Hello,

We supply ready-made motion units to machine builders, who bolt them into their own assembly and packing machines. Several of them now want a short belt-driven linear axis that arrives with its servo motor and sockets fitted. We expect to sell about 200 a year.

It lies horizontally and moves a 5 kg tool at up to 2 m/s over at least 220 mm of usable travel, returning to a position within 0.3 mm. After each move it stands for at least half a second. An emergency stop can put 395 N on the carriage along its travel, and the carriage must stay put when the power is off. The builders' cabinets hold 230 V servo drives for 200 W motors.

Space is tight: at most 560 mm long, 165 mm wide and 215 mm high above the mounting face, mating plugs not counted. One fitter lifts it in, so keep it under 5.5 kg.

These interfaces are fixed:
- The machine beds have M6 threads in two rows 68 mm apart, at 50 mm pitch, screwed from above.
- Tools are held by M6 nuts, 10 mm wide and 3.5 mm thick, in two lines 51 mm apart.
- The cabinet leads end in an M23 power plug and a 15-pin D-sub. Fitters are rough with them: allow 150 N on the sockets, pushed down or pulled sideways across the axis.
- Some builders add an encoder of their own, with a coupling bored 8 mm, on the belt drive.

The machines stand in dry halls, and the builder guards the moving parts.

The firm that will build it mills, turns, grinds, welds, prints plastics and works sheet metal. Its suppliers cover castings, extrusions, mouldings, forgings, rubber, heat treatment, plating and circuit boards.

Regards

The designer's answer:

**1. What 2 m/s in a short stroke asks of the drive**

Tool, carriage and belt clamps come to about 5.6 kg. A ramp force of 120 N, which the main belt's tension allows, gives 21 m/s², so 2 m/s is reached in 93 mm and lost in another 93 mm. That fits 220 mm. With half a second's rest after each move, the mean effective force is at worst, on a 187 mm move, 120 × √(0.187/0.687) = 63 N, before friction and rotor inertia. The emergency stop sets the peak at 395 N.

**2. Motor above the drive end, with a 2:1 belt stage**

The main belt runs on 20-tooth pulleys of 3 mm pitch: 60 mm a turn, 9.55 mm pitch radius. A 200 W servo gives 0.64 N m rated and 1.9 N m peak.

- *Motor straight on the pulley shaft:* 0.64/0.00955 = 67 N rated, which leaves 4 N over the mean force for friction and rotor inertia, and 199 N peak, half of what the emergency stop needs. It also makes the unit at least 78 + 102 = 180 mm wide, against 165 mm.
- *Motor across the axis above the drive block, 20 to 40 teeth:* 134 N rated and 398 N peak before losses. At 2 m/s the motor turns at 4,000 rpm, of 5,000 allowed, and its 200 W still give 100 N. The width is 146.5 mm.

The second is chosen. A 219 mm belt sets 63.8 mm between the shafts. Slots let the motor drop 3 mm to fit the belt and rise 1 mm to tension it.

**3. Length budget**

Working travel is 250 mm, with 10 mm in reserve at each end: 270 mm between buffers. Adding the 96 mm carriage and two 15 mm buffers gives a 396 mm rail. The ends add 46 and 61 mm, making 503 mm, and the motor leads loop out about 45 mm past the drive block: 548 mm. A carriage longer than about 108 mm would break the 560 mm limit.

**4. Two shafts in one aluminium rail**

A single profiled guide rail would sit in the middle, where the belt should pull. Two 8 mm hardened shafts, 44 mm apart, leave that space free. The belt's upper run lies between them and its lower run returns inside the rail. The rail is 6063. The same section in steel would add about 1.5 kg and take the unit past 5.5 kg.

Four ball circuits carry the carriage, at 45° above and below each shaft, with 38 balls of 4.5 mm each. The balls roll on hardened 2.5 mm pins, so no loaded ball runs on the aluminium body. A spring-steel gib, rocked by two set screws, takes out the play.

**5. Main belt and its tension**

The belt is 15 mm wide polyurethane with steel cords, which stretch little; 0.3 mm should then need no linear scale. Its ends are squeezed between toothed plates and steel holders under the carriage. One holder is fixed. The other slides up to 10 mm on an M3 bolt, then locks.

Tension is set to 125 N. Near the drive pulley 0.92 of the drive force comes out of the short span, so 125 N keeps it taut on 120 N ramps, which take 110 N. A setting of 210 N would allow 200 N ramps, but an emergency stop would then bring that span to 210 + 0.92 × 395 ≈ 570 N, against 500 N allowed.

**6. Carrying 3.8 N m through small pulleys**

Peak torque at the drive pulley is 395 × 0.00955 = 3.8 N m. A 20-tooth pulley bored 11 mm has 2.4 mm of metal under its grooves. A keyway for the motor's 4 mm key would leave 0.6 mm. The main pulleys are therefore pressed onto seats 0.04 mm oversize. The motor pulley has a slit sleeve, closed by a clamp collar with a class 12.9 screw at 2.1 N m. The 40-tooth pulley has room for a 3 mm key.

Each pulley shaft runs in two sealed 6200 bearings. The drive shaft's free end is an 8 mm stub, 19 mm long outside the block, for the builder's encoder.

**7. Stopping**

Inductive switches trip 7.5 mm before the buffers. From 0.9 m/s, 395 N stops 5.6 kg in 5.7 mm, before rotor inertia. The 1.8 mm left last 2 ms, for rotor inertia and the reaction of switch and drive. The speed allowed beyond the software limits must be worked out with these, and the controller must keep to it. The motor has a holding brake.

**8. Sockets and leads**

A connector box stands over the motor on a bent steel bracket clamped between the motor flange and its plate. Its lid carries the M23 and D-sub sockets. Motor power, encoder and switch leads enter through three M16 glands. The motor's outlets and the two glands beside them face away from the carriage. Facing it, their leads would loop over its last 30 mm or so, and a tool that chafes the 230 V lead could become live. A small board gathers encoder and switch signals onto the D-sub. The idler-end switch lead runs in the rail's side slot behind a snap-in strip that clears the foot screws' heads by 0.6 mm.

**How it is made, at 200 a year**

- *Extruded, then machined:* rail, carriage body, connector box, cable duct. Their features run lengthwise.
- *Milled:* blocks, motor plate, belt holders and clamps, acetal carriage caps. This volume does not pay for moulds.
- *Turned, seats ground:* pulley shafts. *Turned:* spacers.
- *Sawn from toothed bar:* all pulleys.
- *Laser-cut, some bent:* end plates, hatches, cover, bracket, lid, switch brackets, nut strips, gib, pulley rings and flanges, felt wipers.
- *Nylon powder:* ball return guides.
- *Cut from wire, hardened and ground:* raceway pins.
- *From a board maker:* signal board.
- *Bought:* motor, belts, bearings, circlips, balls, shafting, buffers, switches, connectors, glands, collar, key, screws.

**Order of assembly**

1. Lay the shafts into the rail from the sides and roll the lips closed. Slide in the switch nuts.
2. Load the carriage with pins and balls, cap it, run it onto the rail and set the play.
3. Dowel and screw on the end plates. Build the pulley sets into their blocks, then fit blocks and buffers.
4. Thread the belt through the open hatches, clamp, tension and lock it. Close the hatches.
5. Fit the motor plate, then the motor with the box on its bracket, the short belt and the cover.
6. Fit switches, leads and duct. Plug in, close the lid and grease.

For service, the short belt is behind the cover (four screws, and two cable ties to cut), the main belt behind two hatches, and a grease nipple is on each carriage cap. Moving the carriage aside uncovers the foot screws.

**Check against the brief**

- 5 kg at 2 m/s: met on motor speed (4,000 rpm of 5,000). Force isn't shown: ramps take 120 N up to top speed, where 200 W give 100 N, so the motor's short-time torque at 4,000 rpm must be looked up. Guide life to be tested.
- Travel 220 mm: met, 250 mm working.
- Half-second rest: to be tested; 63 N against 100 N at top speed, before friction and rotor inertia.
- Repeatability 0.3 mm: to be tested; 0.2 mm expected.
- 395 N emergency stop: still open. The motor gives 398 N, and friction helps a stop, but braking the rotor takes a share that has to be worked out. With the carriage at the drive end and pulled toward it, the short span reaches 125 + 0.92 × 395 = 488 N, against 500 N allowed. The tension must therefore be set to well within 12 N, or the belt made stronger. In the other direction that span goes briefly slack, and sooner than at a higher tension. Press fit, clamp collar, short belt and belt holders are to be tested at peak force, and so is whether the slack main belt stays in its pulleys' teeth.
- Holding without power: to be tested; a 50 N push puts 0.24 N m on the brake.
- 230 V, 200 W: met.
- Size: met as drawn, 528 × 147 × 191 mm over the glands; to be checked with the motor leads' loops, at about 548 mm long.
- Mass: met, 4.6 kg estimated.
- Bed, tool, plug and 8 mm coupling interfaces: met, with 6.6 mm holes in rows 68 mm apart at 50 mm pitch, slots 51 mm apart and 10.6 × 4 mm inside, M23 and 15-pin sockets, and the 8 mm stub.
- 150 N on the sockets: to be tested; about 160 MPa in the bracket's bend when pushed down (150 × 65.5 over 60 × 2.5²/6), and about 180 MPa at the motor flange's edge when pulled sideways at the M23's tip (150 × 75 over the same), against 235 MPa.
- Dry halls: met; the box has no gaskets and is for dry rooms only.

Open weak spots: switches and buffers do not stop a runaway at 2 m/s, which needs about 28 mm at peak force. Before release each end needs a damper for at least 5.6 × 2²/2 = 11 J, which isn't in the model yet. The motor leads' loops stand out about 45 mm past the drive block, making 503 + 45 = 548 mm, against 560 mm. Whether the leads bend tightly enough to stay within those last 12 mm must be checked on a built unit. If the 6.5 mm power lead needs a bend radius over 29 mm, elbow glands must replace the straight ones.

design.py (build123d, millimetres) builds the pieces and their assembly, and ends with product, the parts list, where each made piece names the folder of its shop programs. Its other words: bodies: what moves as one, the first standing still; joins: how the copies of a body hold; joints: a tree, each at 0 in the pose drawn; flexible: thin and springy; stops: copies that meet at the end of a range; couples: gears, screws, belts and cables; cables: drawn only; order: each copy with the way it comes from, and how far; show: about six seconds of the product at work; stands: false if it is held, hung or bolted down; mounted: what a wall, door or bench holds; set: formed after fitting; in_place: wound, tied or threaded where it sits; carries: the load of its use; yearly: how many are made in a year; spec: the ratings, loads, sizes and flows of such a product; drives: what moves each axis; tools: tool points with their payload. Part 1 of 3:

FILE: design.py
"""Belt-driven linear axis: 396 mm twin-shaft rail, ball carriage, servo motor on a 2:1 belt stage."""

from functools import cache
from math import asin, cos, pi, radians, sin, sqrt, tan

from build123d import *


# Metric screws
PITCH = {2: 0.4, 2.5: 0.45, 3: 0.5, 4: 0.7, 5: 0.8, 6: 1}
CLEAR = {2: 2.4, 2.5: 2.7, 3: 3.4, 4: 4.5, 5: 5.5, 6: 6.6}
SUNK_HEAD = 2.24  # ISO 10642, times the thread's diameter
LEAD_IN, SEAT_LEAD_IN = 0.3, 0.5

# Rail
RAIL_L, RAIL_W, RAIL_H = 396, 78, 36
FLANGE_T, WALL_Y, SHOULDER_Z, WAIST_Y, LIP_Y = 3, 25.5, 14, 18.5, 23.4
FOOT_PITCH, FOOT_COUNT, FOOT_Y, FOOT_D = 50, 8, 34, 6.6  # for ISO 4762 M6 screws
GUIDE_D, GUIDE_Y, GUIDE_Z = 8, 22, 29
SIDE_SLOT_Z, SIDE_SLOT_GAP, SIDE_SLOT_H, SIDE_SLOT_LIP, SIDE_SLOT_FLOOR = 7.3, 4.2, 7.4, 24, 20
TROUGH_Y, TROUGH_Z, LEDGE_Z = 12.5, 24.5, 29.5  # trough under the belt
RAIL_SCREWS = [(y, 19.5) for y in (-14, 14)]  # y, z
RAIL_DOWELS = [(y, 7) for y in (-16.5, 16.5)]  # y, z
RAIL_THREAD, DOWEL_D, DOWEL_L, DOWEL_DEPTH, DOWEL_CORE = 14, 4, 16, 8, 3.7
DOWEL_PRESS, DOWEL_SLIP = DOWEL_D - 0.02, DOWEL_D + 0.03
FOOT_HOLES = [((i - (FOOT_COUNT - 1) / 2) * FOOT_PITCH, y) for y in (-FOOT_Y, FOOT_Y) for i in range(FOOT_COUNT)]

# End plates, pulley blocks and buffers
END_T, BLOCK_H, IDLER_L, DRIVE_L, BLOCK_CHAMFER = 4, 44, 42, 57, 2
NOTCH_Y, NOTCH_DEPTH, NOTCH_ANGLE, NOTCH_R = 13, 4, 30, 1.5
BLOCK_X = RAIL_L / 2 + END_T
IDLER_BORE, DRIVE_BORE, AXIS_Z = 21, 26.5, 22  # from the block's inner face, and above the foot
IDLER_X, DRIVE_X = -BLOCK_X - IDLER_BORE, BLOCK_X + DRIVE_BORE
BLOCK_SCREWS = [(y, 9.5) for y in (-32, 32)]
BUFFERS = [(y, 38) for y in (-33, 33)]
# Tapped holes of the blocks as thread, drilled depth; the idler's end 1.3 mm short of its bearing seats
IDLER_TAP, DRIVE_TAP, BUFFER_TAP, HATCH_TAP = (7.2, 8.4), (9.3, 10.6), (8.6, 10.6), (6.8, 7.6)
BLOCK_DOWEL_DEPTH = 5
HATCH_W, HATCH_H, HATCH_T, HATCH_R, HATCH_Z, HATCH_GAP = 40, 35, 2, 3.5, 21, 0.2
HATCH_SCREWS = [(y, HATCH_Z + z) for y in (-15.5, 15.5) for z in (-13, 13)]
WINDOW_W, WINDOW_H, WINDOW_R = 18, 25, 3.5  # belt window of the blocks
BELT_SLOT_H, BELT_SLOT_R = 5.5, 1.5
FACE_SQUARE, FACE_RELIEF, FACE_THREAD, FACE_DRILL = 29, 11, 20.5, 22
BUFFER_D, BUFFER_H, BUFFER_BASE, BUFFER_STUD = 11, 10, 5, 11

# Bearing 6200-2RS and circlip DIN 472 30 x 1.2
BEARING_BORE, BEARING_D, BEARING_W, BEARING_Y = 10, 30, 9, 35
CLIP_T, CLIP_GROOVE_D, CLIP_GROOVE_W = 1.2, 31.4, 1.3

# Belts and pulleys, HTD 3M
BELT_PITCH, BELT_W, BELT_BACK, BELT_LAND, TOOTH_H, TOOTH_W = 3, 15, 0.85, 0.38, 1.17, 1.7
GROOVE_H, GROOVE_W, TOOTH_TIP_R = 1.25, 1.85, 0.24
SMALL_TEETH, LARGE_TEETH, MAIN_TEETH, SHORT_TEETH = 20, 40, 321, 73
SMALL_R, LARGE_R = (n * BELT_PITCH / (2 * pi) for n in (SMALL_TEETH, LARGE_TEETH))
PULLEY_W, PULLEY_BORE, PULLEY_GRIP = 17, 11, 0.04  # bore H7, seat ground to js6 about its size
SPACER_D, SPACER_BORE, RIM_D, RIM_T, RING_BORE, DISC_T = 14, 10.1, 23, 2, 11.5, 3
SPACER_L = BEARING_Y - BEARING_W - PULLEY_W / 2
HUB_D, NOSE_D, NOSE_L = 20, 15, 2  # hub of the large pulley
SLEEVE_D, SLEEVE_L, SLIT_W = 14, 8.5, 1.5  # slit sleeve of the motor's pulley
COLLAR_D, COLLAR_W, COLLAR_SCREW_R, COLLAR_SEAT = 30, 8, 10.5, 4

# Pulley shafts; keys to DIN 6885 A as width, length, depth in the shaft, depth in the hub
STUB_D, STUB_END, STUB_SHOULDER, STUB_THREAD = 8, 58, 36.5, 8
SEAT_D, NECK_D, PULLEY_SEAT_D = BEARING_BORE + 0.01, BEARING_BORE - 0.02, PULLEY_BORE + PULLEY_GRIP  # seats m5 for the 6200 bearings
PULLEY_SEAT, PRESS_LEAD_IN, SHOULDERS = -PULLEY_W / 2, 1.5, (PULLEY_W / 2 + RIM_T, BEARING_Y - BEARING_W)
LARGE_KEY, LARGE_KEY_Y, MOTOR_KEY, MOTOR_KEY_AT = (3, 25, 1.8, 1.4), 51, (4, 18, 2.5, 1.8), 19

# Carriage
CARRIAGE_X = 101.5
BODY_L, CAP_T, CARRIAGE_W, CARRIAGE_H, TOP_Z = 70, 13, 95, 32, 50.5
BOTTOM_Z, CARRIAGE_L = TOP_Z - CARRIAGE_H, BODY_L + 2 * CAP_T
LEG_Y, ROOF_Z, SEAT_Y, SEAT_Z, GUIDE_ROOM = 24.5, 37, 12.3, 38.5, 4.6
STRIP_Y, STRIP_DEPTH = 13, 0.4
T_SLOT_Y, T_GAP, T_WIDE, T_LIP, T_FLOOR, T_DEPTH = 25.5, 7.4, 10.6, 2, 6, 8.5  # for M6 slot nuts 10 x 3.5
FLUTE_Z, FLUTE_PITCH, FLUTE_COUNT, FLUTE_R = 39, 2.5, 4, 0.6
COUNTERBORE_D, COUNTERBORE_Z, HOLDER_SCREW_Y, FIXED_X, SLIDING_X, TAKE_UP = 10, 43, 6.25, -18, 15, 10
CAP_SCREWS = [(-42, GUIDE_Z), (-13, 44), (13, 44), (42, GUIDE_Z)]
CAP_THREAD, CAP_CHAMFER, CAP_CORNER_R, CAP_PLAY, NIPPLE_Z, NIPPLE_THREAD, NIPPLE_BORE = 9, 1, 1.55, 0.3, 44, 12, 1.6
CAP_DOWELS, CAP_DOWEL_D, CAP_DOWEL_L, CAP_DOWEL_CORE = [(-34, 45), (34, 45)], 3, 10, 2.8
CAP_DOWEL_PRESS, CAP_DOWEL_SLIP = (CAP_DOWEL_D - 0.02, CAP_DOWEL_L / 2), (CAP_DOWEL_D + 0.03, CAP_DOWEL_L / 2 + 0.5)  # diameter, depth
LABEL_L, LABEL_H, LABEL_T, LABEL_R, LABEL_Z, RECESS_DEPTH = 58, 20, 0.2, 2.2, 37, 0.7
LABEL_RECESS = (LABEL_L + 1, LABEL_H + 1, LABEL_R + 0.5)

# Ball circuits
BALL_D, BALL_COUNT, BALL_WAY_D, BALL_PLAY, CONTACT_ANGLE = 4.5, 38, 5, 0.005, 45
PIN_D, PIN_L, PIN_PLAY, PIN_ANGLE = 2.5, 69.8, 0.1, 35
TURN_R, CIRCUIT_TILT = 6.5, 7
KEEPER_Y, KEEPER_RISE, BROACH_STOCK = 23.3, 5.3, 0.25  # lips that close each loaded row to 4.1 mm and keep its balls in
RETURN_D, RETURN_L, RETURN_POCKET = 8, 17, (8.2, 19.6, 4.1)
PEG_D, PEG_L, PEG_HOLE, PEG_DEPTH = 2.6, 7.5, 2.5, 8
GIB_L, GIB_H, GIB_T, GIB_TRAVEL, GIB_HEEL, ADJUST_X, ADJUST_RELIEF = 69.5, 13, 1.5, 0.3, 4.5, 20, 4
WIPER_D, WIPER_BORE, WIPER_T, WIPER_X, WIPER_GROOVE = 13.4, 7.5, 2, 9.5, 13
GREASE_W, GREASE_DEPTH, GREASE_Z = 1.5, 1, 40.4
ROW_R = (GUIDE_D + BALL_D) / 2 + BALL_PLAY
ROW_Y, ROW_RISE = GUIDE_Y + ROW_R * cos(radians(CONTACT_ANGLE)), ROW_R * sin(radians(CONTACT_ANGLE))
RETURN_Y = ROW_Y + TURN_R * cos(radians(CIRCUIT_TILT))
PIN_REACH = (BALL_D + PIN_D) / 2
THRUST_Y = ROW_Y + PIN_REACH * cos(radians(CONTACT_ANGLE - PIN_ANGLE)) + PIN_D
THRUST_Z = GUIDE_Z - ROW_RISE - PIN_REACH * sin(radians(CONTACT_ANGLE - PIN_ANGLE))
GIB_Y = THRUST_Y + PIN_D / 2
CIRCUITS = [(side, up) for side in (-1, 1) for up in (-1, 1)]

# Belt holders; x from the carriage's middle as start, end, clamp
HOLDER_W, FIXED_HOLDER = 23.6, (-47, 0, -33.5)
SLIDING_HOLDER = (6, 43, 20.5)  # it brings the tension bolt's head out to the cap's face
CLAMP_TEETH, CLAMP_T, CLAMP_GROOVE, BELT_BED, BELT_SQUEEZE = 8, 5, 2, 15.2, 0.2
CLAMP_SCREW_Y, CLAMP_SEAT, CLAMP_NOTCH = 9.4, 4.6, 5
TENSION_Z, TENSION_THREAD = 35.5, 13
CLAMP_Z = AXIS_Z + SMALL_R - BELT_LAND
HOLDER_T, BED_DEPTH = SEAT_Z - CLAMP_Z, BELT_LAND + BELT_BACK - BELT_SQUEEZE

# Motor plate and cover
PLATE_W, PLATE_H, PLATE_T = 61, 122, 6
SPIGOT_D, SPIGOT_H, PLATE_BORE, SLOT_TRAVEL = 29.95, 2, 22, 4
CHEEK_SPAN, CHEEK_L, CHEEK_GAP = 54, 12, 0.3  # two cheeks reach through the box's bracket and guide the motor's pilot
FLANGE_NUT_W, FLANGE_NUT_T = 7, 4
PLATE_Y = RAIL_W / 2 + PLATE_T
SHEET_T, SHEET_R, COVER_DEPTH, COVER_GAP = 2, 2, 36, 0.2
BELT_RELIEF_R, BELT_RELIEF_DEPTH = 21, 23  # clears the short belt in the cover's bottom wall
COVER_SCREWS = [(-24, 11), (24, 11), (-14.5, 115.5), (14.5, 115.5)]  # x, z
TIE_Y, TIE_ZS, MOUNT_W, MOUNT_H = 56.5, (22.5, 107.5), 19, 4

# Servo motor, 60 mm frame; lengths from the flange face
STAGE_CENTRES, BRACKET_T = 63.8, 2.5
MOTOR_Z, MOTOR_Y = AXIS_Z + STAGE_CENTRES, RAIL_W / 2 - BRACKET_T
MOTOR_W, MOTOR_FLANGE, MOTOR_STATOR, MOTOR_L, MOTOR_CAP_W, MOTOR_LEDGE = 60, 6.5, 62, 102, 58, 94
PILOT_D, PILOT_H, MOTOR_PCD = 50, 3, 70
PILOT_SLOT, PILOT_HOLE, SLOT_Z = PILOT_D + 0.1, PILOT_D + 0.4, MOTOR_Z - 1
MOTOR_SHAFT_D, MOTOR_SHAFT_L, MOTOR_THREAD = 11, 30, 8
MOTOR_SQUARE = MOTOR_PCD / sqrt(2)
FLANGE_NUT_L = round(MOTOR_SQUARE) + 10
STAGE_END = MOTOR_Y + MOTOR_SHAFT_L  # outer face of the reduction's pulleys
STAGE_Y, DRIVE_END = STAGE_END - PULLEY_W, STAGE_END - 0.5
HUB_L = STAGE_Y - BEARING_Y
MOTOR_CAP_SCREWS = [(-25, 15.5), (15.5, 25), (25, -15.5), (-15.5, -25)]
POWER_OUTLET, ENCODER_OUTLET = (40.5, 47, 24, 30), (35.5, 93, 10, 20)  # reach, middle, length, height
MOTOR_SEAM, SEAM_W, OUTLET_SLOPE = 12, 0.4, 4
POWER_SCREW_Z, POWER_SCREW_X, ENCODER_SCREW_Z, ENCODER_SCREW_X = 12, 36, 7, 33.5

# Connector box
BOX_L, BOX_W, BOX_H, BOX_WALL, BOX_R = 60, 70, 49.5, 2.8, 3.5
BOX_Y, BOX_Z, LID_T, BRACKET_Z = -4, 121.5, 1.5, 55
LID_Z = BOX_Z + BOX_H + LID_T
BOX_SCREWS = [(i * (BOX_L / 2 - BOX_R), j * (BOX_W / 2 - BOX_R)) for i in (-1, 1) for j in (-1, 1)]
BOX_THREAD, RIB_PITCH, RIB_COUNT, RIB_GAP, RIB_DEPTH, SCORE_Y = 12.5, 4, 12, 2.2, 0.8, 15
GLAND_Z, GLAND_YS, GLAND_HOLE, GLAND_FLAT, GLAND_FLAT_R, GLAND_L = 146, (-13.3, 13.3), 16.25, 24, 3.5, 25  # for M16 x 1.5 glands
M23_Y, M23_HOLE, M23_SQUARE = 12, 23.2, 19.8  # for an M23 flange receptacle
DSUB_Y, DSUB_POSTS, DSUB_CUTOUT = -25, 33.3, (27, 10)  # for a D-sub of shell size A
BOARD_L, BOARD_W, BOARD_T, BOARD_AT, BOARD_POST, CLINCH_D = 38, 46, 1.6, (-3, -7), 20, 4.2
BOARD_HOLES = [(x, y) for x in (-15, 15) for y in (-19, 19)]
BOARD_Z = BOX_Z - BRACKET_T + BOARD_POST
EARTH_AT = (21, -4)
POWER_PLUG, POWER_PLUG_AT, PLUG_CLIP_T = (10, 25, 8.5), (-6, 32), 1.5  # its size, and y, z on the box's wall toward the carriage
# JST PH plugs on the board as ways, middle of the pin row
PLUG_PITCH, SIGNAL_PLUG, ENCODER_PLUG, SWITCH_PLUGS = 2, (9, 0, -18), (5, 3, -6.3), [(3, -5, 5), (3, 5, 5)]

# Limit switches and cable duct
SWITCH_X, SWITCH_Y, SWITCH_TAIL, SWITCH_NOSE, SWITCH_W, SWITCH_H = 149.5, 31, 7, 17, 8, 6.2
TAB_L, TAB_T, TAB_R, TAB_Z, TAB_H, TAB_SCREWS = 48, 1, 1, 3.3, 8, 38
SHELF_L, SHELF_Z, SHELF_REACH, SHELF_RELIEF = 14, 9, 9.5, 1
SLOT_NUT_H, SLOT_NUT_T = 7, 3
DUCT_L, DUCT_W, DUCT_H, DUCT_WALL, DUCT_Z = 230, 2.9, 10, 1, 3.3  # it stays 0.6 mm clear of the foot screws' heads
DUCT_LEG, DUCT_GRIP, DUCT_BARB, DUCT_NOSE, DUCT_ENTRY, DUCT_NOTCH = 0.8, 0.1, 0.3, 0.9, 14, 5

# Turns that point a part's own z axis along the frame's
TO_X, FROM_X, TO_Y, FROM_Y, DOWN = (0, 90, 0), (0, -90, 0), (-90, 0, 0), (90, 0, 0), (180, 0, 0)


# ---------------------------------------------------------------- shared sketches and features

def both_sides(half):
    """The corners of a symmetric outline from those of its right half."""
    return half + [(-u, *rest) for u, *rest in reversed(half)]


def outline(corners):
    """A polygon from corners (u, v) or (u, v, radius)."""
    with BuildSketch() as sketch:
        with BuildLine():
            Polyline(*[c[:2] for c in corners], close=True)
        make_face()
        for radius in sorted({c[2] for c in corners if len(c) > 2}):
            spots = [Vector(c[:2]) for c in corners if c[2:] == (radius,)]
            fillet([v for v in sketch.vertices() if any((Vector(v) - s).length < 1e-4 for s in spots)], radius)
    return sketch.sketch


def turned(profile):
    """A solid of revolution about z from corners (radius, z)."""
    with BuildPart() as part:
        revolve(Plane.XZ * outline(profile), Axis.Z)
    return part.part


def blind_hole(d, depth, core, drilled):
    """A hole along -z: d across to its depth, then the drill's size and point."""
    return turned([(0, 0), (d / 2, 0), (d / 2, -depth), (core / 2, -depth), (core / 2, -drilled), (0, -drilled - 0.3 * core)])


def tapped_hole(d, depth, drilled):
    return blind_hole(d, depth, d - PITCH[d], drilled)


def hexagon(across_flats):
    with BuildSketch() as sketch:
        RegularPolygon(across_flats / 2, 6, major_radius=False)
    return sketch.sketch


def square(side, middle=0):
    """Four places on a square whose middle lies so far up."""
    return [(i * side / 2, middle + j * side / 2) for i, j in ((-1, -1), (1, -1), (1, 1), (-1, 1))]


# ---------------------------------------------------------------- rail and ends

def rail_section(seat_d=GUIDE_D, spread=0):
    """With a spread, the lips stand open by so much, as they do until they are rolled onto the shafts."""
    low, high = SIDE_SLOT_Z - SIDE_SLOT_GAP / 2, SIDE_SLOT_Z + SIDE_SLOT_GAP / 2
    floor, roof = SIDE_SLOT_Z - SIDE_SLOT_H / 2, SIDE_SLOT_Z + SIDE_SLOT_H / 2
    flange = [(RAIL_W / 2, 0, 0.4), (RAIL_W / 2, FLANGE_T, 1), (FOOT_Y + 0.4, FLANGE_T), (FOOT_Y, FLANGE_T - 0.3), (FOOT_Y - 0.4, FLANGE_T), (WALL_Y, FLANGE_T)]
    slot = [(WALL_Y, low, 0.4), (SIDE_SLOT_LIP, low, 0.4), (SIDE_SLOT_LIP, floor), (SIDE_SLOT_FLOOR, floor, 0.4),
            (SIDE_SLOT_FLOOR, roof, 0.4), (SIDE_SLOT_LIP, roof), (SIDE_SLOT_LIP, high, 0.4), (WALL_Y, high, 0.4)]
    waist = [(WALL_Y, SHOULDER_Z, 1.5), (21, SHOULDER_Z, 1.5), (WAIST_Y, 16.5, 1.5), (WAIST_Y, 21, 1.5), (LIP_Y, 23.6 - spread, 0.4)]
    crown = [(LIP_Y, 34.4 + spread, 0.4), (21.5, RAIL_H, 1), (16.6, RAIL_H, 1.5), (15.5, LEDGE_Z, 1), (TROUGH_Y, LEDGE_Z, 0.4), (TROUGH_Y, TROUGH_Z, 0.4)]
    cavity = [(12.5, 2.5, 1), (12.5, 11, 1), (17, 11, 0.6), (17, 12.5, 0.6), (15, 14.5, 0.6), (9, 14.5, 1.5), (9, 22, 1)]
    with BuildSketch() as section:
        add(outline(both_sides(flange + slot + waist + crown)))
        add(outline(both_sides(cavity)), mode=Mode.SUBTRACT)  # way of the belt's return run
        with Locations((0, GUIDE_Z)), PolarLocations(GUIDE_Y, 2):
            Circle(seat_d / 2, mode=Mode.SUBTRACT)  # seats for 8 mm h6 shafts
            if spread:
                Rectangle(seat_d, seat_d, align=(Align.MIN, Align.CENTER), mode=Mode.SUBTRACT)
        with Locations(*RAIL_SCREWS):
            Circle((5 - PITCH[5]) / 2, mode=Mode.SUBTRACT)
        with Locations(*RAIL_DOWELS):
            Circle(DOWEL_CORE / 2, mode=Mode.SUBTRACT)
    return section.sketch


def make_rail(spread=0):
    with BuildPart() as rail:
        extrude(Plane.YZ * rail_section(spread=spread), RAIL_L / 2, both=True)
        with Locations(*FOOT_HOLES):
            Hole(FOOT_D / 2, FLANGE_T)
        for end in (-1, 1):
            face = Plane.YZ.offset(end * RAIL_L / 2)
            with Locations(face), Locations(*RAIL_SCREWS):
                Hole(5 / 2, RAIL_THREAD)
            with Locations(face), Locations(*RAIL_DOWELS):
                Hole(DOWEL_PRESS / 2, DOWEL_DEPTH)
    return rail.part


def make_rod(d, length, edge):
    with BuildPart() as rod:
        Cylinder(d / 2, length)
        chamfer(rod.edges().filter_by(GeomType.CIRCLE), edge)
    return rod.part


def make_guide_shaft():
    return make_rod(GUIDE_D, RAIL_L - 0.4, SEAT_LEAD_IN)


def block_section():
    floor_y = NOTCH_Y - NOTCH_DEPTH * tan(radians(NOTCH_ANGLE))
    return outline(both_sides([(RAIL_W / 2, 0), (RAIL_W / 2, BLOCK_H), (NOTCH_Y, BLOCK_H, NOTCH_R), (floor_y, BLOCK_H - NOTCH_DEPTH, NOTCH_R)]))


def end_plate_blank():
    with BuildSketch() as blank:
        add(block_section())
        with Locations((0, AXIS_Z - SMALL_R), (0, AXIS_Z + SMALL_R)):
            RectangleRounded(WINDOW_W, BELT_SLOT_H, BELT_SLOT_R, mode=Mode.SUBTRACT)
    return blank.sketch


def make_end_plate():
    """x = 0 lies on the rail's end, and the block on the other face."""
    with BuildPart() as plate:
        extrude(Plane.YZ * end_plate_blank(), END_T, dir=(1, 0, 0))
        with Locations(Plane.YZ), Locations(*BUFFERS):
            Hole(CLEAR[6] / 2)
        with Locations(Plane.YZ), Locations(*RAIL_DOWELS):
            Hole(DOWEL_SLIP / 2)
        with Locations(*[Location((END_T, y, z), TO_X) for y, z in RAIL_SCREWS], *[Location((0, y, z), FROM_X) for y, z in BLOCK_SCREWS]):
            CounterSinkHole(CLEAR[5] / 2, SUNK_HEAD * 5 / 2, counter_sink_angle=90)
    return plate.part


def make_block(length, bore_x, screw_tap):
    """x = 0 is the face toward the rail. The belt is led round the pulley through a hatch in the outer end."""
    with BuildPart() as block:
        extrude(Plane.YZ * block_section(), length, dir=(1, 0, 0))
        with BuildSketch(Plane.XZ):
            with Locations((length, BLOCK_H)):
                RegularPolygon(BLOCK_CHAMFER, 4)  # the chamfer does not dip through the notch
        extrude(amount=RAIL_W / 2, both=True, mode=Mode.SUBTRACT)
        with Locations(Location((bore_x, 0, AXIS_Z), TO_Y)):
            Hole(BEARING_D / 2)  # H7 seat for two 6200 bearings
        chamfer(block.edges().filter_by(GeomType.CIRCLE).group_by(SortBy.RADIUS)[-1], SEAT_LEAD_IN)
        with Locations(*[Location((bore_x, side * (BEARING_Y + CLIP_GROOVE_W / 2), AXIS_Z), TO_Y) for side in (-1, 1)]):
            Cylinder(CLIP_GROOVE_D / 2, CLIP_GROOVE_W, mode=Mode.SUBTRACT)  # DIN 472
        with BuildSketch(Plane.YZ):
            with Locations((0, AXIS_Z)):
                RectangleRounded(WINDOW_W, WINDOW_H, WINDOW_R)
        extrude(amount=length, mode=Mode.SUBTRACT)
        with BuildSketch(Plane.YZ.offset(length)):
            with Locations((0, HATCH_Z)):
                RectangleRounded(HATCH_W + 2 * HATCH_GAP, HATCH_H + 2 * HATCH_GAP, HATCH_R + HATCH_GAP)
        extrude(amount=-HATCH_T, mode=Mode.SUBTRACT)
        with Locations(*[Location((length, y, z), TO_X) for y, z in HATCH_SCREWS]):
            add(tapped_hole(3, *HATCH_TAP), mode=Mode.SUBTRACT)
        for places, hole in ((BLOCK_SCREWS, tapped_hole(5, *screw_tap)), (BUFFERS, tapped_hole(6, *BUFFER_TAP)),
                             (RAIL_DOWELS, blind_hole(DOWEL_SLIP, BLOCK_DOWEL_DEPTH, DOWEL_CORE, BLOCK_DOWEL_DEPTH + 1))):
            with Locations(*[Location((0, y, z), FROM_X) for y, z in places]):
                add(hole, mode=Mode.SUBTRACT)
    return block.part


def make_idler_block():
    return make_block(IDLER_L, IDLER_BORE, IDLER_TAP)


def make_drive_block():
    """Both sides take the motor plate; its threads start behind the holes that come from the inner face."""
    with BuildPart() as block:
        add(make_block(DRIVE_L, DRIVE_BORE, DRIVE_TAP))
        for side, way in ((-1, FROM_Y), (1, TO_Y)):
            with Locations(*[Location((DRIVE_BORE + x, side * RAIL_W / 2, z), way) for x, z in square(FACE_SQUARE, AXIS_Z)]):
                Hole(CLEAR[4] / 2, FACE_RELIEF)
                add(tapped_hole(4, FACE_THREAD, FACE_DRILL), mode=Mode.SUBTRACT)
    return block.part


def hatch_blank():
    with BuildSketch() as blank:
        with Locations((0, HATCH_Z)):
            RectangleRounded(HATCH_W, HATCH_H, HATCH_R)
    return blank.sketch


def make_hatch():
    """x = 0 is its outer face, flush with the block's end."""
    with BuildPart() as hatch:
        extrude(Plane.YZ * hatch_blank(), HATCH_T, dir=(-1, 0, 0))
        with Locations(Plane.YZ), Locations(*HATCH_SCREWS):
            CounterSinkHole(CLEAR[3] / 2, SUNK_HEAD * 3 / 2, counter_sink_angle=90)
    return hatch.part


def make_buffer():
    with BuildPart() as buffer:
        with BuildSketch(Plane.XZ):
            with BuildLine():
                Bezier((BUFFER_D / 2, 0), (BUFFER_D / 2, 0.4 * BUFFER_H), (0.3 * BUFFER_D, BUFFER_H), (0, BUFFER_H))
                Polyline((0, BUFFER_H), (0, 0), (BUFFER_D / 2, 0))
            make_face()
        revolve(axis=Axis.Z)
    return buffer.part


def make_buffer_base():
    with BuildPart() as base:
        add(make_nut(6, 10, BUFFER_BASE))
        add(turned(shank(6, BUFFER_STUD) + [(3, BUFFER_BASE), (0, BUFFER_BASE)]))
    return base.part


# ---------------------------------------------------------------- shafts, pulleys, bearings and belts

def key_seat(key, shaft_d, at):
    width, length, depth, _ = key
    with BuildPart() as seat:
        with BuildSketch(Plane.YZ.offset(shaft_d / 2 - depth)):
            with Locations((0, at)):
                SlotOverall(length, width, rotation=90)
        extrude(amount=width)
    return seat.part


def make_key(key, shaft_d):
    """About the axis of its shaft."""
    return key_seat(key, shaft_d, 0)


def shaft_middle():
    """Corners between the bearing seats: the pulley's seat, and the collar that stops pulley, spacer and both bearings."""
    seat, press, collar = SEAT_D / 2, PULLEY_SEAT_D / 2, SPACER_D / 2
    return [(seat, PULLEY_SEAT), (press, PULLEY_SEAT + PRESS_LEAD_IN), (press, SHOULDERS[0]), (collar, SHOULDERS[0]), (collar, SHOULDERS[1]), (seat, SHOULDERS[1])]


def make_idler_shaft():
    with BuildPart() as shaft:
        add(turned([(0, -BEARING_Y), (SEAT_D / 2, -BEARING_Y), *shaft_middle(), (SEAT_D / 2, BEARING_Y), (0, BEARING_Y)]))
        rims = shaft.edges().filter_by(GeomType.CIRCLE).sort_by(Axis.Z)
        chamfer([rims[0], rims[-1]], SEAT_LEAD_IN)
    return shaft.part


def make_drive_shaft():
    stub, seat, neck = STUB_D / 2, SEAT_D / 2, NECK_D / 2
    with BuildPart() as shaft:
        add(turned([(0, -STUB_END), (stub, -STUB_END), (stub, -STUB_SHOULDER), (seat - LEAD_IN, -STUB_SHOULDER), (seat, LEAD_IN - STUB_SHOULDER), *shaft_middle(),
                    (seat, BEARING_Y - LEAD_IN), (neck, BEARING_Y), (neck, DRIVE_END), (0, DRIVE_END)]))
        rims = shaft.edges().filter_by(GeomType.CIRCLE).sort_by(Axis.Z)
        chamfer([rims[0], rims[-1]], SEAT_LEAD_IN)
        add(key_seat(LARGE_KEY, BEARING_BORE, LARGE_KEY_Y), mode=Mode.SUBTRACT)
        with Locations(Location((0, 0, -STUB_END), DOWN), (0, 0, DRIVE_END)):
            add(tapped_hole(4, STUB_THREAD, STUB_THREAD + 2), mode=Mode.SUBTRACT)
    return shaft.part


def toothed_section(teeth):
    tip_r = teeth * BELT_PITCH / (2 * pi) - BELT_LAND
    with BuildSketch() as section:
        Circle(tip_r)
        with PolarLocations(tip_r, teeth):
            SlotOverall(2 * GROOVE_H, GROOVE_W, mode=Mode.SUBTRACT)
        fillet([v for v in section.vertices() if Vector(v).length > tip_r - 0.01], TOOTH_TIP_R)
    return section.sketch


def make_pulley(teeth, bore, *hubs):
    """The teeth stand on z = 0, and the hub's steps, each as diameter and length, on them."""
    with BuildPart() as pulley:
        extrude(toothed_section(teeth), PULLEY_W)
        with Locations((0, 0, PULLEY_W)):
            for d, length in hubs:
                Cylinder(d / 2, length, align=(Align.CENTER, Align.CENTER, Align.MIN))
        with Locations((0, 0, PULLEY_W + max((length for _, length in hubs), default=0)), Location((0, 0, 0), DOWN)):
            CounterSinkHole(bore / 2, bore / 2 + LEAD_IN, counter_sink_angle=90)
    return pulley.part


def make_small_pulley():
    """Pressed onto its shaft's ground seat, up to the ring and the collar."""
    return make_pulley(SMALL_TEETH, PULLEY_BORE)


def make_large_pulley():
    """Keyed, and clamped against the bearing's inner ring by the screw in the shaft's end."""
    with BuildPart() as pulley:
        add(make_pulley(LARGE_TEETH, BEARING_BORE, (HUB_D, HUB_L - NOSE_L), (NOSE_D, HUB_L)))
        with BuildSketch():
            Rectangle(BEARING_BORE / 2 + LARGE_KEY[3], LARGE_KEY[0], align=(Align.MIN, Align.CENTER))  # DIN 6885, P9
        extrude(amount=PULLEY_W + HUB_L, mode=Mode.SUBTRACT)
    return pulley.part


def make_motor_pulley():
    """Reamed H7 for the motor's 11 mm h6 shaft. A clamp collar, its screw set to 2.1 N m, closes the slit sleeve on it."""
    with BuildPart() as pulley:
        add(make_pulley(SMALL_TEETH, MOTOR_SHAFT_D, (SLEEVE_D, SLEEVE_L)))
        with BuildSketch(Plane.XY.offset(PULLEY_W + SLEEVE_L)):
            Rectangle(COLLAR_D, SLIT_W)
            Rectangle(SLIT_W, COLLAR_D)
        extrude(amount=-COLLAR_W, mode=Mode.SUBTRACT)
    return pulley.part


def make_clamp_collar():
    with BuildPart() as collar:
        add(make_ring(SLEEVE_D, COLLAR_D, COLLAR_W))
        chamfer(collar.edges().filter_by(GeomType.CIRCLE), SEAT_LEAD_IN)
        Box(COLLAR_D, SLIT_W, COLLAR_W, align=(Align.MIN, Align.CENTER, Align.MIN), mode=Mode.SUBTRACT)
        with Locations(Location((COLLAR_SCREW_R, COLLAR_D / 2, COLLAR_W / 2), TO_Y)):
            CounterBoreHole(CLEAR[3] / 2, 3, COLLAR_D / 2 - COLLAR_SEAT, COLLAR_D / 2)
            Hole(3 / 2)
    return collar.part


def make_pulley_spacer():
    """A sleeve whose rim, at z = 0, is the pulley's flange."""
    with BuildPart() as spacer:
        add(turned([(0, 0), (RIM_D / 2, 0), (RIM_D / 2, RIM_T), (SPACER_D / 2, RIM_T, 0.4), (SPACER_D / 2, SPACER_L), (0, SPACER_L)]))
        with Locations((0, 0, SPACER_L), Location((0, 0, 0), DOWN)):
            CounterSinkHole(SPACER_BORE / 2, SPACER_BORE / 2 + LEAD_IN, counter_sink_angle=90)
    return spacer.part


def make_ring(bore, outside, height):
    with BuildPart() as ring:
        with BuildSketch():
            Circle(outside / 2)
            Circle(bore / 2, mode=Mode.SUBTRACT)
        extrude(amount=height)
    return ring.part


def make_pulley_ring():
    """The pulley's second flange, caught between it and the shaft's collar."""
    return make_ring(RING_BORE, RIM_D, RIM_T)


def make_pulley_flange():
    return make_ring(CLEAR[4], RIM_D, DISC_T)


def make_bearing_inner():
    with BuildPart() as ring:
        add(make_ring(BEARING_BORE, 16.4, BEARING_W))
        chamfer(ring.edges().filter_by(GeomType.CIRCLE).group_by(SortBy.RADIUS)[0], LEAD_IN)
    return ring.part


def make_bearing_outer():
    """The outer ring with its two seals."""
    with BuildPart() as ring:
        add(make_ring(17, BEARING_D, BEARING_W))
        chamfer(ring.edges().filter_by(GeomType.CIRCLE).group_by(SortBy.RADIUS)[-1], LEAD_IN)
    return ring.part


def make_circlip():
    with BuildPart() as clip:
        with BuildSketch():
            Circle(CLIP_GROOVE_D / 2)
            with Locations((0.6, 0)):
                Circle(13.3, mode=Mode.SUBTRACT)
            Polygon((0, 0), (20, -8), (20, 8), align=None, mode=Mode.SUBTRACT)
            with PolarLocations(12.7, 2, -29, 116):
                Circle(2.2)
                Circle(1, mode=Mode.SUBTRACT)
        extrude(amount=CLIP_T)
    return clip.part


def belt_loop(first_r, second_r, centres):
    """What a belt encloses round one wheel at the origin and another along x."""
    lean = asin((first_r - second_r) / centres)
    a, b = [(x + r * sin(lean), r * cos(lean)) for x, r in ((0, first_r), (centres, second_r))]
    with BuildLine() as loop:
        RadiusArc((-first_r, 0), (a[0], -a[1]), -first_r)
        Line((a[0], -a[1]), (b[0], -b[1]))
        ThreePointArc((b[0], -b[1]), (centres + second_r, 0), b)
        Line(b, a)
        RadiusArc(a, (-first_r, 0), -first_r)
    return loop.wire()


def make_belt(first_r, second_r, centres, teeth):
    cord = belt_loop(first_r, second_r, centres)
    start = cord.param_at_point((-first_r, 0, 0))
    steps = [(start + k / teeth) % 1 for k in range(teeth)]
    with BuildSketch() as room:
        add(Face(belt_loop(first_r - BELT_LAND, second_r - BELT_LAND, centres)))
        with Locations(*[Plane(cord @ u, cord % u, (0, 0, 1)) for u in steps]):
            SlotOverall(2 * (BELT_LAND + TOOTH_H), TOOTH_W, rotation=90, mode=Mode.SUBTRACT)
    with BuildPart() as belt:
        extrude(Face(belt_loop(first_r + BELT_BACK, second_r + BELT_BACK, centres), [room.face().outer_wire()]), BELT_W, dir=(0, 0, 1))
    return belt.part


def make_main_belt():
    # The belt is open, 927 mm long, and ends in the two clamps; the 36 mm between them is drawn closed
    return make_belt(SMALL_R, SMALL_R, DRIVE_X - IDLER_X, MAIN_TEETH)


def make_short_belt():
    return make_belt(LARGE_R, SMALL_R, STAGE_CENTRES, SHORT_TEETH)


# ---------------------------------------------------------------- carriage

def circuit_point(side, up, out):
    """y and z in a ball circuit's plane, so far out from its loaded row."""
    return side * (ROW_Y + out * cos(radians(CIRCUIT_TILT))), GUIDE_Z + up * (ROW_RISE + out * sin(radians(CIRCUIT_TILT)))


def pin_places(reach=PIN_REACH):
    angles = [radians(CONTACT_ANGLE + lean) for lean in (-PIN_ANGLE, PIN_ANGLE)]
    return [(side * (ROW_Y + reach * cos(a)), GUIDE_Z + up * (ROW_RISE + reach * sin(a))) for side, up in CIRCUITS for a in angles]


@cache
def ball_places():
    """Every ball's centre, evenly spaced along loaded row, turn, return bore and turn."""
    half = []
    for k in range(BALL_COUNT // 2):
        run = (k + 0.5) * (BODY_L + pi * TURN_R) / (BALL_COUNT // 2)
        angle = max(run - BODY_L, 0) / TURN_R
        half.append((min(run, BODY_L) - BODY_L / 2 + TURN_R * sin(angle), TURN_R * (1 - cos(angle))))
    loop = half + [(-x, 2 * TURN_R - out) for x, out in half]
    return [(x, *circuit_point(side, up, out)) for side, up in CIRCUITS for x, out in loop]


def t_slot(radius, chamber=True):
    """The corners of the slot on the +y side, from the outside inward."""
    roof, floor = TOP_Z - T_LIP, TOP_Z - T_FLOOR
    undercut = [(T_GAP / 2, roof), (T_WIDE / 2, roof, radius), (T_WIDE / 2, floor, radius), (T_GAP / 2, floor)] if chamber else []
    wall = [(T_GAP / 2, TOP_Z), *undercut, (T_GAP / 2, TOP_Z - T_DEPTH, radius)]
    return [(T_SLOT_Y + u, *rest) for u, *rest in both_sides(wall)]


def nut_ways():
    """The T-slots' chambers, square-cornered through the body and both caps."""
    with BuildSketch() as ways:
        with Locations((-T_SLOT_Y, TOP_Z - T_FLOOR), (T_SLOT_Y, TOP_Z - T_FLOOR)):
            Rectangle(T_WIDE, T_FLOOR - T_LIP, align=(Align.CENTER, Align.MIN))
    return ways.sketch


def gib_way():
    # Two set screws rock the gib about its heel; its toe drives a thrust pin, and that one raceway pin toward the shaft
    top, bottom, heel = GUIDE_Z + GIB_H / 2 + GIB_TRAVEL, GUIDE_Z - GIB_H / 2 - GIB_TRAVEL, GUIDE_Z + GIB_HEEL
    front, back = GIB_Y - GIB_TRAVEL - BROACH_STOCK, GIB_Y + GIB_T + GIB_TRAVEL
    with BuildSketch() as way:
        add(outline([(front, bottom), (back, bottom, 0.4), (back, top, 0.4), (GIB_Y, top), (GIB_Y, heel), (front, heel)]))
        with Locations((GIB_Y, THRUST_Z + PIN_PLAY / 2)):
            SlotCenterToCenter(PIN_D / 2, PIN_D + PIN_PLAY - 2 * BROACH_STOCK)
    return way.sketch


def ball_tracks():
    """The shafts' rooms, loaded ball ways and pin seats of both legs, which one broach sizes to 0.02 mm."""
    with BuildSketch() as tracks:
        with Locations((0, GUIDE_Z)):
            SlotCenterToCenter(2 * GUIDE_Y, 2 * GUIDE_ROOM)
        with Locations(*[circuit_point(side, up, 0) for side, up in CIRCUITS]):
            Circle(BALL_WAY_D / 2)
        with Locations(*pin_places(PIN_REACH - PIN_PLAY / 2)):
            Circle((PIN_D + PIN_PLAY) / 2)
        with Locations((THRUST_Y - PIN_D / 2, THRUST_Z + PIN_PLAY / 2)):
            SlotCenterToCenter(PIN_D + 2 * GIB_TRAVEL, PIN_D + PIN_PLAY)
            Rectangle(PIN_D, PIN_D + PIN_PLAY, align=(Align.MIN, Align.CENTER))
    return tracks.sketch


def carriage_section():
    """As it is extruded, with stock in the ball tracks."""
    edge, high, low = CARRIAGE_W / 2, GUIDE_Z + KEEPER_RISE, GUIDE_Z - KEEPER_RISE
    leg = [(LEG_Y - (ROOF_Z - high), ROOF_Z, 0.4), (LEG_Y, high), (LEG_Y, low), (KEEPER_Y, low - (LEG_Y - KEEPER_Y), 0.4), (KEEPER_Y, BOTTOM_Z, 0.4)]
    under = [(SEAT_Y, SEAT_Z, 0.4), (SEAT_Y, ROOF_Z, 0.4), *leg, (edge, BOTTOM_Z, 1), (edge, TOP_Z, 0.6)]
    with BuildSketch() as section:
        add(outline(both_sides(under + t_slot(0.4) + [(STRIP_Y + STRIP_DEPTH, TOP_Z), (STRIP_Y, TOP_Z - STRIP_DEPTH)])))
        with Locations(*[(y, FLUTE_Z + k * FLUTE_PITCH) for y in (-edge, edge) for k in range(FLUTE_COUNT)]):
            Circle(FLUTE_R, mode=Mode.SUBTRACT)
        with Locations((-GUIDE_Y, GUIDE_Z), (GUIDE_Y, GUIDE_Z)):
            Circle(GUIDE_ROOM - BROACH_STOCK, mode=Mode.SUBTRACT)
        for out, stock in ((0, BROACH_STOCK), (2 * TURN_R, 0)):
            with Locations(*[circuit_point(side, up, out) for side, up in CIRCUITS]):
                Circle(BALL_WAY_D / 2 - stock, mode=Mode.SUBTRACT)
        add(gib_way(), mode=Mode.SUBTRACT)
        with Locations((-41, 44.5), (41, 44.5)):
            RectangleRounded(7, 7, 2.5, mode=Mode.SUBTRACT)  # lightening cavities
    return section.sketch


def cap_dowel_hole(d, depth):
    return blind_hole(d, depth, CAP_DOWEL_CORE, depth + 1)


def make_carriage_body():
    with BuildPart() as body:
        extrude(Plane.YZ * carriage_section(), BODY_L / 2, both=True)
        for cut in (ball_tracks(), nut_ways()):
            extrude(Plane.YZ * cut, BODY_L / 2, both=True, mode=Mode.SUBTRACT)
        with BuildSketch(*[Plane.XZ.offset(side * CARRIAGE_W / 2) for side in (-1, 1)]):
            with Locations((0, LABEL_Z)):
                RectangleRounded(*LABEL_RECESS)
        extrude(amount=RECESS_DEPTH, both=True, mode=Mode.SUBTRACT)
        for d, floor in ((COUNTERBORE_D, COUNTERBORE_Z), (CLEAR[5], SEAT_Z)):
            with BuildSketch(Plane.XY.offset(floor)):
                with Locations((FIXED_X, -HOLDER_SCREW_Y), (FIXED_X, HOLDER_SCREW_Y)):
                    Circle(d / 2)
                with Locations((SLIDING_X, -HOLDER_SCREW_Y), (SLIDING_X, HOLDER_SCREW_Y)):
                    SlotCenterToCenter(TAKE_UP, d)
            extrude(amount=TOP_Z - floor, mode=Mode.SUBTRACT)
        for end, way in ((-1, FROM_X), (1, TO_X)):
            with Locations(*[Location((end * BODY_L / 2, y, z), way) for y, z in CAP_SCREWS]):
                add(tapped_hole(3, CAP_THREAD, CAP_THREAD + 1.5), mode=Mode.SUBTRACT)
            with Locations(*[Location((end * BODY_L / 2, y, z), way) for y, z in CAP_DOWELS]):
                add(cap_dowel_hole(*CAP_DOWEL_PRESS), mode=Mode.SUBTRACT)
        # The gib takes up 0.1 mm of span either way; its screws are set at the works to 0.04 N m (7 N a ball) and sealed by the label
        for d, depth in ((3, CARRIAGE_W / 2 - GIB_Y), (CLEAR[3], ADJUST_RELIEF)):
            with Locations(*[Location((x, CARRIAGE_W / 2, GUIDE_Z), TO_Y) for x in (-ADJUST_X, ADJUST_X)]):
                Hole(d / 2, depth)
    return body.part


def cap_section():
    edge, roof = CARRIAGE_W / 2, SEAT_Z + CAP_PLAY
    under = [(SEAT_Y + 1, roof, CAP_CORNER_R), (SEAT_Y + 1, ROOF_Z), (LEG_Y, ROOF_Z, 2), (LEG_Y, BOTTOM_Z, 0.4), (edge, BOTTOM_Z, 1), (edge, TOP_Z, 0.6)]
    with BuildSketch() as section:
        add(outline(both_sides(under + t_slot(CAP_CORNER_R, chamber=False))))
        with Locations((-GUIDE_Y, GUIDE_Z), (GUIDE_Y, GUIDE_Z)):
            Circle(GUIDE_ROOM, mode=Mode.SUBTRACT)
    return section.sketch


def grease_grooves():
    """Lines on the cap's inner face, from the nipple to the ball turns."""
    return [[(0, NIPPLE_Z), (0, GREASE_Z)], [(-RETURN_Y, ROOF_Z), (-RETURN_Y, GREASE_Z), (RETURN_Y, GREASE_Z), (RETURN_Y, ROOF_Z)]]


def make_carriage_cap():
    """x = 0 lies on the body."""
    way, rim = BALL_WAY_D / 2, TURN_R + BALL_WAY_D / 2
    with BuildPart() as turn:
        with BuildSketch(Plane.XZ):
            SlotOverall(2 * rim, 2 * way)
            split(bisect_by=Plane.YZ)
        revolve(axis=Axis.Z)
    with BuildPart() as cap:
        extrude(Plane.YZ * cap_section(), CAP_T, dir=(1, 0, 0))
        extrude(Plane.YZ * nut_ways(), CAP_T, dir=(1, 0, 0), mode=Mode.SUBTRACT)
        with BuildSketch(Plane.XZ):
            with Locations((CAP_T, TOP_Z)):
                RegularPolygon(CAP_CHAMFER, 4)
        with BuildSketch():
            with Locations((CAP_T, -CARRIAGE_W / 2), (CAP_T, CARRIAGE_W / 2)):
                RegularPolygon(CAP_CHAMFER, 4)
        extrude(amount=CARRIAGE_W, both=True, mode=Mode.SUBTRACT)
        with Locations(Plane.YZ.offset(CAP_T)), Locations(*CAP_SCREWS):
            CounterSinkHole(CLEAR[3] / 2, SUNK_HEAD * 3 / 2, counter_sink_angle=90)
        with Locations(Location((CAP_T, 0, NIPPLE_Z), TO_X)):
            Hole(6 / 2)  # for an M6 grease nipple
        # Dowel holes, ball turns, pockets of the return guides, grease grooves and wiper grooves
        with Locations(*[Location((0, y, z), FROM_X) for y, z in CAP_DOWELS]):
            add(cap_dowel_hole(*CAP_DOWEL_SLIP), mode=Mode.SUBTRACT)
        with Locations(*[Location((0, *circuit_point(side, up, TURN_R)), (side * up * CIRCUIT_TILT, 0, 180)) for side, up in CIRCUITS]):
            add(turn.part, mode=Mode.SUBTRACT)
        with BuildSketch(Plane.YZ):
            with Locations((-RETURN_Y, GUIDE_Z), (RETURN_Y, GUIDE_Z)):
                RectangleRounded(*RETURN_POCKET[:2], 1.6)
        extrude(amount=RETURN_POCKET[2], mode=Mode.SUBTRACT)
        with Locations(Plane.YZ), Locations((-RETURN_Y, GUIDE_Z), (RETURN_Y, GUIDE_Z)):
            Hole(PEG_HOLE / 2, PEG_DEPTH)
        with BuildSketch(Plane.YZ):
            for line in grease_grooves():
                for a, b in zip(line, line[1:]):
                    SlotCenterPoint((Vector(a) + Vector(b)) / 2, b, GREASE_W)
        extrude(amount=GREASE_DEPTH, mode=Mode.SUBTRACT)
        with BuildSketch(Plane.YZ.offset(WIPER_X)):
            with Locations((-GUIDE_Y, GUIDE_Z), (GUIDE_Y, GUIDE_Z)):
                Circle(WIPER_GROOVE / 2)
        extrude(amount=WIPER_T, mode=Mode.SUBTRACT)
    return cap.part


def make_return_guide():
    """The half-round that the balls of two circuits turn about; the peg between them is pressed into the cap."""
    with BuildPart() as guide:
        Cylinder(RETURN_D / 2, RETURN_L)
        split(bisect_by=Plane.YZ)
        with BuildSketch(Plane.YZ):
            Circle(PEG_D / 2)
        extrude(amount=PEG_L)
        chamfer(guide.edges().sort_by(Axis.X)[-1], LEAD_IN)
    return guide.part


def make_raceway_pin():
    return make_rod(PIN_D, PIN_L, 0.2)


def make_gib():
    with BuildPart() as gib:
        Box(GIB_L, GIB_H, GIB_T, align=(Align.CENTER, Align.CENTER, Align.MIN))
    return gib.part


def wiper_blank():
    with BuildSketch() as blank:
        Circle(WIPER_D / 2)
        Circle(WIPER_BORE / 2, mode=Mode.SUBTRACT)
        split(bisect_by=Plane.YZ.offset(LIP_Y - GUIDE_Y + 0.5))
    return blank.sketch


def make_wiper():
    with BuildPart() as wiper:
        extrude(wiper_blank(), WIPER_T)
    return wiper.part

def make_holder(start, end, clamp_x, screw_x):
    """z = 0 lies on the clamp plate, and the belt's back in the bed above it. The clamp's screws go in from above."""
    with BuildPart() as holder:
        with Locations((start, 0, 0)):
            Box(end - start, HOLDER_W, HOLDER_T, align=(Align.MIN, Align.CENTER, Align.MIN))
            Box(end - start, BELT_BED, BED_DEPTH, align=(Align.MIN, Align.CENTER, Align.MIN), mode=Mode.SUBTRACT)
        with Locations((screw_x, -HOLDER_SCREW_Y), (screw_x, HOLDER_SCREW_Y)):
            Hole(5 / 2)
        with Locations((clamp_x, -CLAMP_SCREW_Y), (clamp_x, CLAMP_SCREW_Y)):
            Hole(CLEAR[2.5] / 2)
        with BuildSketch(Plane.XY.offset(CLAMP_SEAT)):
            for side in (-1, 1):
                SlotCenterPoint((clamp_x, side * HOLDER_W / 2), (clamp_x, side * CLAMP_SCREW_Y), CLAMP_NOTCH)
        extrude(amount=HOLDER_T, mode=Mode.SUBTRACT)
    return holder.part


def make_fixed_holder():
    with BuildPart() as holder:
        add(make_holder(*FIXED_HOLDER, FIXED_X))
        with Locations(Location((FIXED_HOLDER[1], 0, TENSION_Z - CLAMP_Z), TO_X)):
            add(tapped_hole(3, TENSION_THREAD, TENSION_THREAD + 1.5), mode=Mode.SUBTRACT)
    return holder.part


def make_sliding_holder():
    with BuildPart() as holder:
        add(make_holder(*SLIDING_HOLDER, SLIDING_X))
        with Locations(Location((SLIDING_HOLDER[1], 0, TENSION_Z - CLAMP_Z), TO_X)):
            Hole(CLEAR[3] / 2)
    return holder.part


def clamp_grooves():
    return [(k - (CLAMP_TEETH - 1) / 2) * BELT_PITCH for k in range(CLAMP_TEETH)]


def make_belt_clamp():
    """z = 0 is its toothed face."""
    with BuildPart() as clamp:
        Box(CLAMP_TEETH * BELT_PITCH + 1, HOLDER_W, CLAMP_T, align=(Align.CENTER, Align.CENTER, Align.MAX))
        with BuildSketch(Plane.XZ):
            with Locations(*[(x, 0) for x in clamp_grooves()]):
                SlotOverall(2 * GROOVE_H, CLAMP_GROOVE, rotation=90)
        extrude(amount=HOLDER_W / 2, both=True, mode=Mode.SUBTRACT)
        with Locations((0, -CLAMP_SCREW_Y), (0, CLAMP_SCREW_Y)):
            Hole(2.5 / 2)
    return clamp.part


def make_grease_nipple():
    with BuildPart() as nipple:
        add(turned([(0, -NIPPLE_THREAD), (3, -NIPPLE_THREAD), (3, 3), (2.2, 4.8), (2.2, 5.6), (3.25, 6.6, 0.6), (3.25, 7.8, 0.6), (1.8, 9.8), (0, 9.8)]))
        extrude(hexagon(7), 3)
        Hole(NIPPLE_BORE / 2)  # its ball valve is left out
    return nipple.part


def make_label():
    with BuildPart() as label:
        with BuildSketch():
            RectangleRounded(LABEL_L, LABEL_H, LABEL_R)
        extrude(amount=LABEL_T)
    return label.part


# ---------------------------------------------------------------- motor and reduction

def make_motor_plate():
    """x = 0 is the plane of both shafts, y = 0 the face on the block."""
    with BuildPart() as plate:
        Box(PLATE_W, PLATE_T, PLATE_H, align=(Align.CENTER, Align.MIN, Align.MIN))
        with BuildSketch(Plane.XZ):
            with Locations((0, AXIS_Z)):
                Circle(SPIGOT_D / 2)
        extrude(amount=SPIGOT_H)
        chamfer(plate.edges().sort_by(Axis.Y)[0], LEAD_IN)
        with Locations((0, 0, SLOT_Z)):
            Box(CHEEK_SPAN, SPIGOT_H, CHEEK_L, align=(Align.CENTER, Align.MAX, Align.CENTER))
        with Locations(*[Location((x, PLATE_T, z), TO_Y) for x, z in square(FACE_SQUARE, AXIS_Z)]):
            CounterSinkHole(CLEAR[4] / 2, SUNK_HEAD * 4 / 2, counter_sink_angle=90)
        with BuildSketch(Plane.XZ):
            with Locations((0, AXIS_Z)):
                Circle(PLATE_BORE / 2)
            with Locations(*COVER_SCREWS):
                Circle(3 / 2)
            # Slots for a 60 mm servo flange, which tension the short belt
            with Locations((0, SLOT_Z)):
                SlotCenterToCenter(SLOT_TRAVEL, PILOT_SLOT, rotation=90)
            with Locations(*square(MOTOR_SQUARE, SLOT_Z)):
                SlotCenterToCenter(SLOT_TRAVEL, CLEAR[4], rotation=90)
        extrude(amount=PLATE_T, both=True, mode=Mode.SUBTRACT)
    return plate.part


def make_nut_strip(length, width, thickness, d, spacing):
    with BuildPart() as nut:
        Box(length, width, thickness, align=(Align.CENTER, Align.CENTER, Align.MIN))
        with GridLocations(spacing, 0, 2, 1):
            Hole(d / 2)
    return nut.part


def make_flange_nut():
    """Takes two of the motor's screws behind the plate's slots"""
    return make_nut_strip(FLANGE_NUT_L, FLANGE_NUT_W, FLANGE_NUT_T, 4, MOTOR_SQUARE)


def channel(width):
    """The section of the cover across two of its walls, with the open side at v = 0."""
    outer, inner = width / 2, width / 2 - SHEET_T
    return outline(both_sides([(inner, COVER_DEPTH - SHEET_T, SHEET_R), (inner, 0), (outer, 0), (outer, COVER_DEPTH, SHEET_R + SHEET_T)]))


def make_cover():
    """A folded tray; y = 0 is its rim. The long walls close over the ends of the short ones."""
    bend = SHEET_R + SHEET_T
    with BuildPart() as cover:
        extrude(Plane.XY.offset(PLATE_H / 2) * channel(PLATE_W), PLATE_H / 2 - bend, both=True)
        extrude(Plane((0, 0, PLATE_H / 2), (0, 0, 1), (-1, 0, 0)) * channel(PLATE_H), PLATE_W / 2 - bend, both=True)
        with BuildSketch(Plane.XZ):
            with Locations((0, PLATE_H / 2)):
                with GridLocations(PLATE_W - SHEET_T, 0, 2, 1):
                    Rectangle(SHEET_T, PLATE_H)
                with GridLocations(0, PLATE_H - SHEET_T, 1, 2):
                    Rectangle(PLATE_W - 2 * (SHEET_T + COVER_GAP), SHEET_T)
        extrude(amount=bend - COVER_DEPTH)
        with Locations(Location((0, 0, AXIS_Z), FROM_Y)):
            Hole(BELT_RELIEF_R, BELT_RELIEF_DEPTH)
        with Locations(*[Location((x, COVER_DEPTH, z), TO_Y) for x, z in COVER_SCREWS]):
            CounterSinkHole(CLEAR[3] / 2, SUNK_HEAD * 3 / 2, counter_sink_angle=90)
    return cover.part


def motor_section(width, relief):
    with BuildSketch() as section:
        RectangleRounded(width, width, 2)
        if relief:
            with Locations(*square(56)):
                Circle(relief, mode=Mode.SUBTRACT)
            fillet([v for v in section.vertices() if max(abs(v.X), abs(v.Y)) > width / 2 - 0.01], 2)
    return section.sketch


def make_motor():
    """y = 0 is the flange face; the case lies toward -y."""
    with BuildPart() as motor:
        extrude(Plane.XZ * motor_section(MOTOR_W, 0), MOTOR_FLANGE)
        extrude(Plane.XZ * motor_section(MOTOR_W, 9.5), MOTOR_STATOR)
        extrude(Plane.XZ.offset(MOTOR_SEAM) * motor_section(MOTOR_W, 0), SEAM_W, mode=Mode.SUBTRACT)  # seam behind the front end shield
        extrude(Plane.XZ * motor_section(MOTOR_CAP_W, 10), MOTOR_L)
        fillet(motor.faces().sort_by(Axis.Y)[0].edges(), 1)
        with BuildSketch(Plane.XZ.offset(MOTOR_LEDGE)):
            with PolarLocations(0, 4):
                add(outline([(-31, 12), (-21, 12, 2.5), (-19, 21), (-16, 31), (-31, 31)]))
        extrude(amount=MOTOR_L, mode=Mode.SUBTRACT)
        with BuildSketch(Plane.XZ):
            Circle(PILOT_D / 2)
        extrude(amount=-PILOT_H)
        chamfer(motor.edges().sort_by(Axis.Y)[-1], SEAT_LEAD_IN)
        # Outlets of the power and encoder leads, each held by two sunk screws
        for (reach, middle, length, height), seat, rise in ((POWER_OUTLET, POWER_SCREW_X, POWER_SCREW_Z), (ENCODER_OUTLET, ENCODER_SCREW_X, ENCODER_SCREW_Z)):
            with BuildSketch(Plane.YZ):
                with Locations((-middle, 0)):
                    RectangleRounded(length, height, 1.5)
            extrude(amount=-reach)
            chamfer([e for e in motor.edges() if abs(e.center().X + reach) < 0.01], 0.8)
            with Locations(*[Location((-reach, -middle, z), FROM_X) for z in (-rise, rise)]):
                CounterBoreHole(2 / 2, 2.3, reach - seat, reach - seat + 7)
        # The power outlet slopes at its back, and its screws' recesses are open to its sides
        reach, middle, length, height = POWER_OUTLET
        with BuildSketch():
            with Locations((-reach, -middle - length / 2)):
                RegularPolygon(OUTLET_SLOPE, 4)
        extrude(amount=height / 2, both=True, mode=Mode.SUBTRACT)
        with BuildSketch(Plane.YZ.offset(-reach)):
            for side in (-1, 1):
                SlotCenterPoint((-middle, side * height / 2), (-middle, side * POWER_SCREW_Z), 5)
        extrude(amount=reach - POWER_SCREW_X, mode=Mode.SUBTRACT)
        with Locations(Plane.XZ), Locations(*square(MOTOR_SQUARE)):
            Hole(CLEAR[4] / 2, MOTOR_FLANGE)
        with Locations(Plane.XZ.offset(MOTOR_LEDGE)), Locations(*MOTOR_CAP_SCREWS):
            Hole(2.5 / 2, 8)
        with Locations(Location((0, 0, 0), TO_Y)):
            add(rotor_body(0.05), mode=Mode.SUBTRACT)
    return motor.part


def rotor_body(gap):
    """Journals and magnet drum, with the gap to the case."""
    journal, drum = SPACER_D / 2 + gap, 14 + 6 * gap
    return turned([(0, PILOT_H), (journal, PILOT_H), (journal, gap - 12), (drum, gap - 12), (drum, -42 - gap), (journal, -42 - gap), (journal, -60 - gap), (0, -60 - gap)])


def make_motor_rotor():
    with BuildPart() as rotor:
        add(rotor_body(0))
        Cylinder(MOTOR_SHAFT_D / 2, MOTOR_SHAFT_L, align=(Align.CENTER, Align.CENTER, Align.MIN))
        chamfer(rotor.edges().sort_by(Axis.Z)[-1], 0.5)
        add(key_seat(MOTOR_KEY, MOTOR_SHAFT_D, MOTOR_KEY_AT), mode=Mode.SUBTRACT)  # it stays empty under the clamped pulley
        with Locations((0, 0, MOTOR_SHAFT_L)):
            Hole(4 / 2, MOTOR_THREAD)
    return rotor.part


def make_cover_standoff():
    length = COVER_DEPTH - SHEET_T
    with BuildPart() as standoff:
        extrude(hexagon(5), length)
        Cylinder(3 / 2, 5.5, align=(Align.CENTER, Align.CENTER, Align.MAX))
        with Locations((0, 0, length)):
            Hole(3 / 2, 8)
    return standoff.part


# ---------------------------------------------------------------- connector box

def box_outline():
    with BuildSketch() as sketch:
        RectangleRounded(BOX_L, BOX_W, BOX_R)
    return sketch.sketch


def box_section():
    ribs = [(k - (RIB_COUNT - 1) / 2) * RIB_PITCH for k in range(RIB_COUNT)]
    wall_x, wall_y, boss_x, boss_y = BOX_L / 2 - BOX_WALL, BOX_W / 2 - BOX_WALL, BOX_L / 2 - 2 * BOX_R, BOX_W / 2 - 2 * BOX_R
    corner = [(wall_x, boss_y, 0.8), (boss_x, boss_y, 3), (boss_x, wall_y, 0.8)]
    with BuildSketch() as section:
        add(box_outline())
        add(outline(both_sides([(x, -y, r) for x, y, r in reversed(corner)] + corner)), mode=Mode.SUBTRACT)
        with Locations(*BOX_SCREWS):
            Circle((4 - PITCH[4]) / 2, mode=Mode.SUBTRACT)
        with Locations(*[(x, BOX_W / 2) for x in ribs], *[(x, -BOX_W / 2) for x in ribs[:4] + ribs[-4:]]):
            RectangleRounded(RIB_GAP, 2 * RIB_DEPTH, 0.5, mode=Mode.SUBTRACT)
        with GridLocations(BOX_L, 2 * SCORE_Y, 2, 2):
            RegularPolygon(0.3, 4, mode=Mode.SUBTRACT)
    return section.sketch
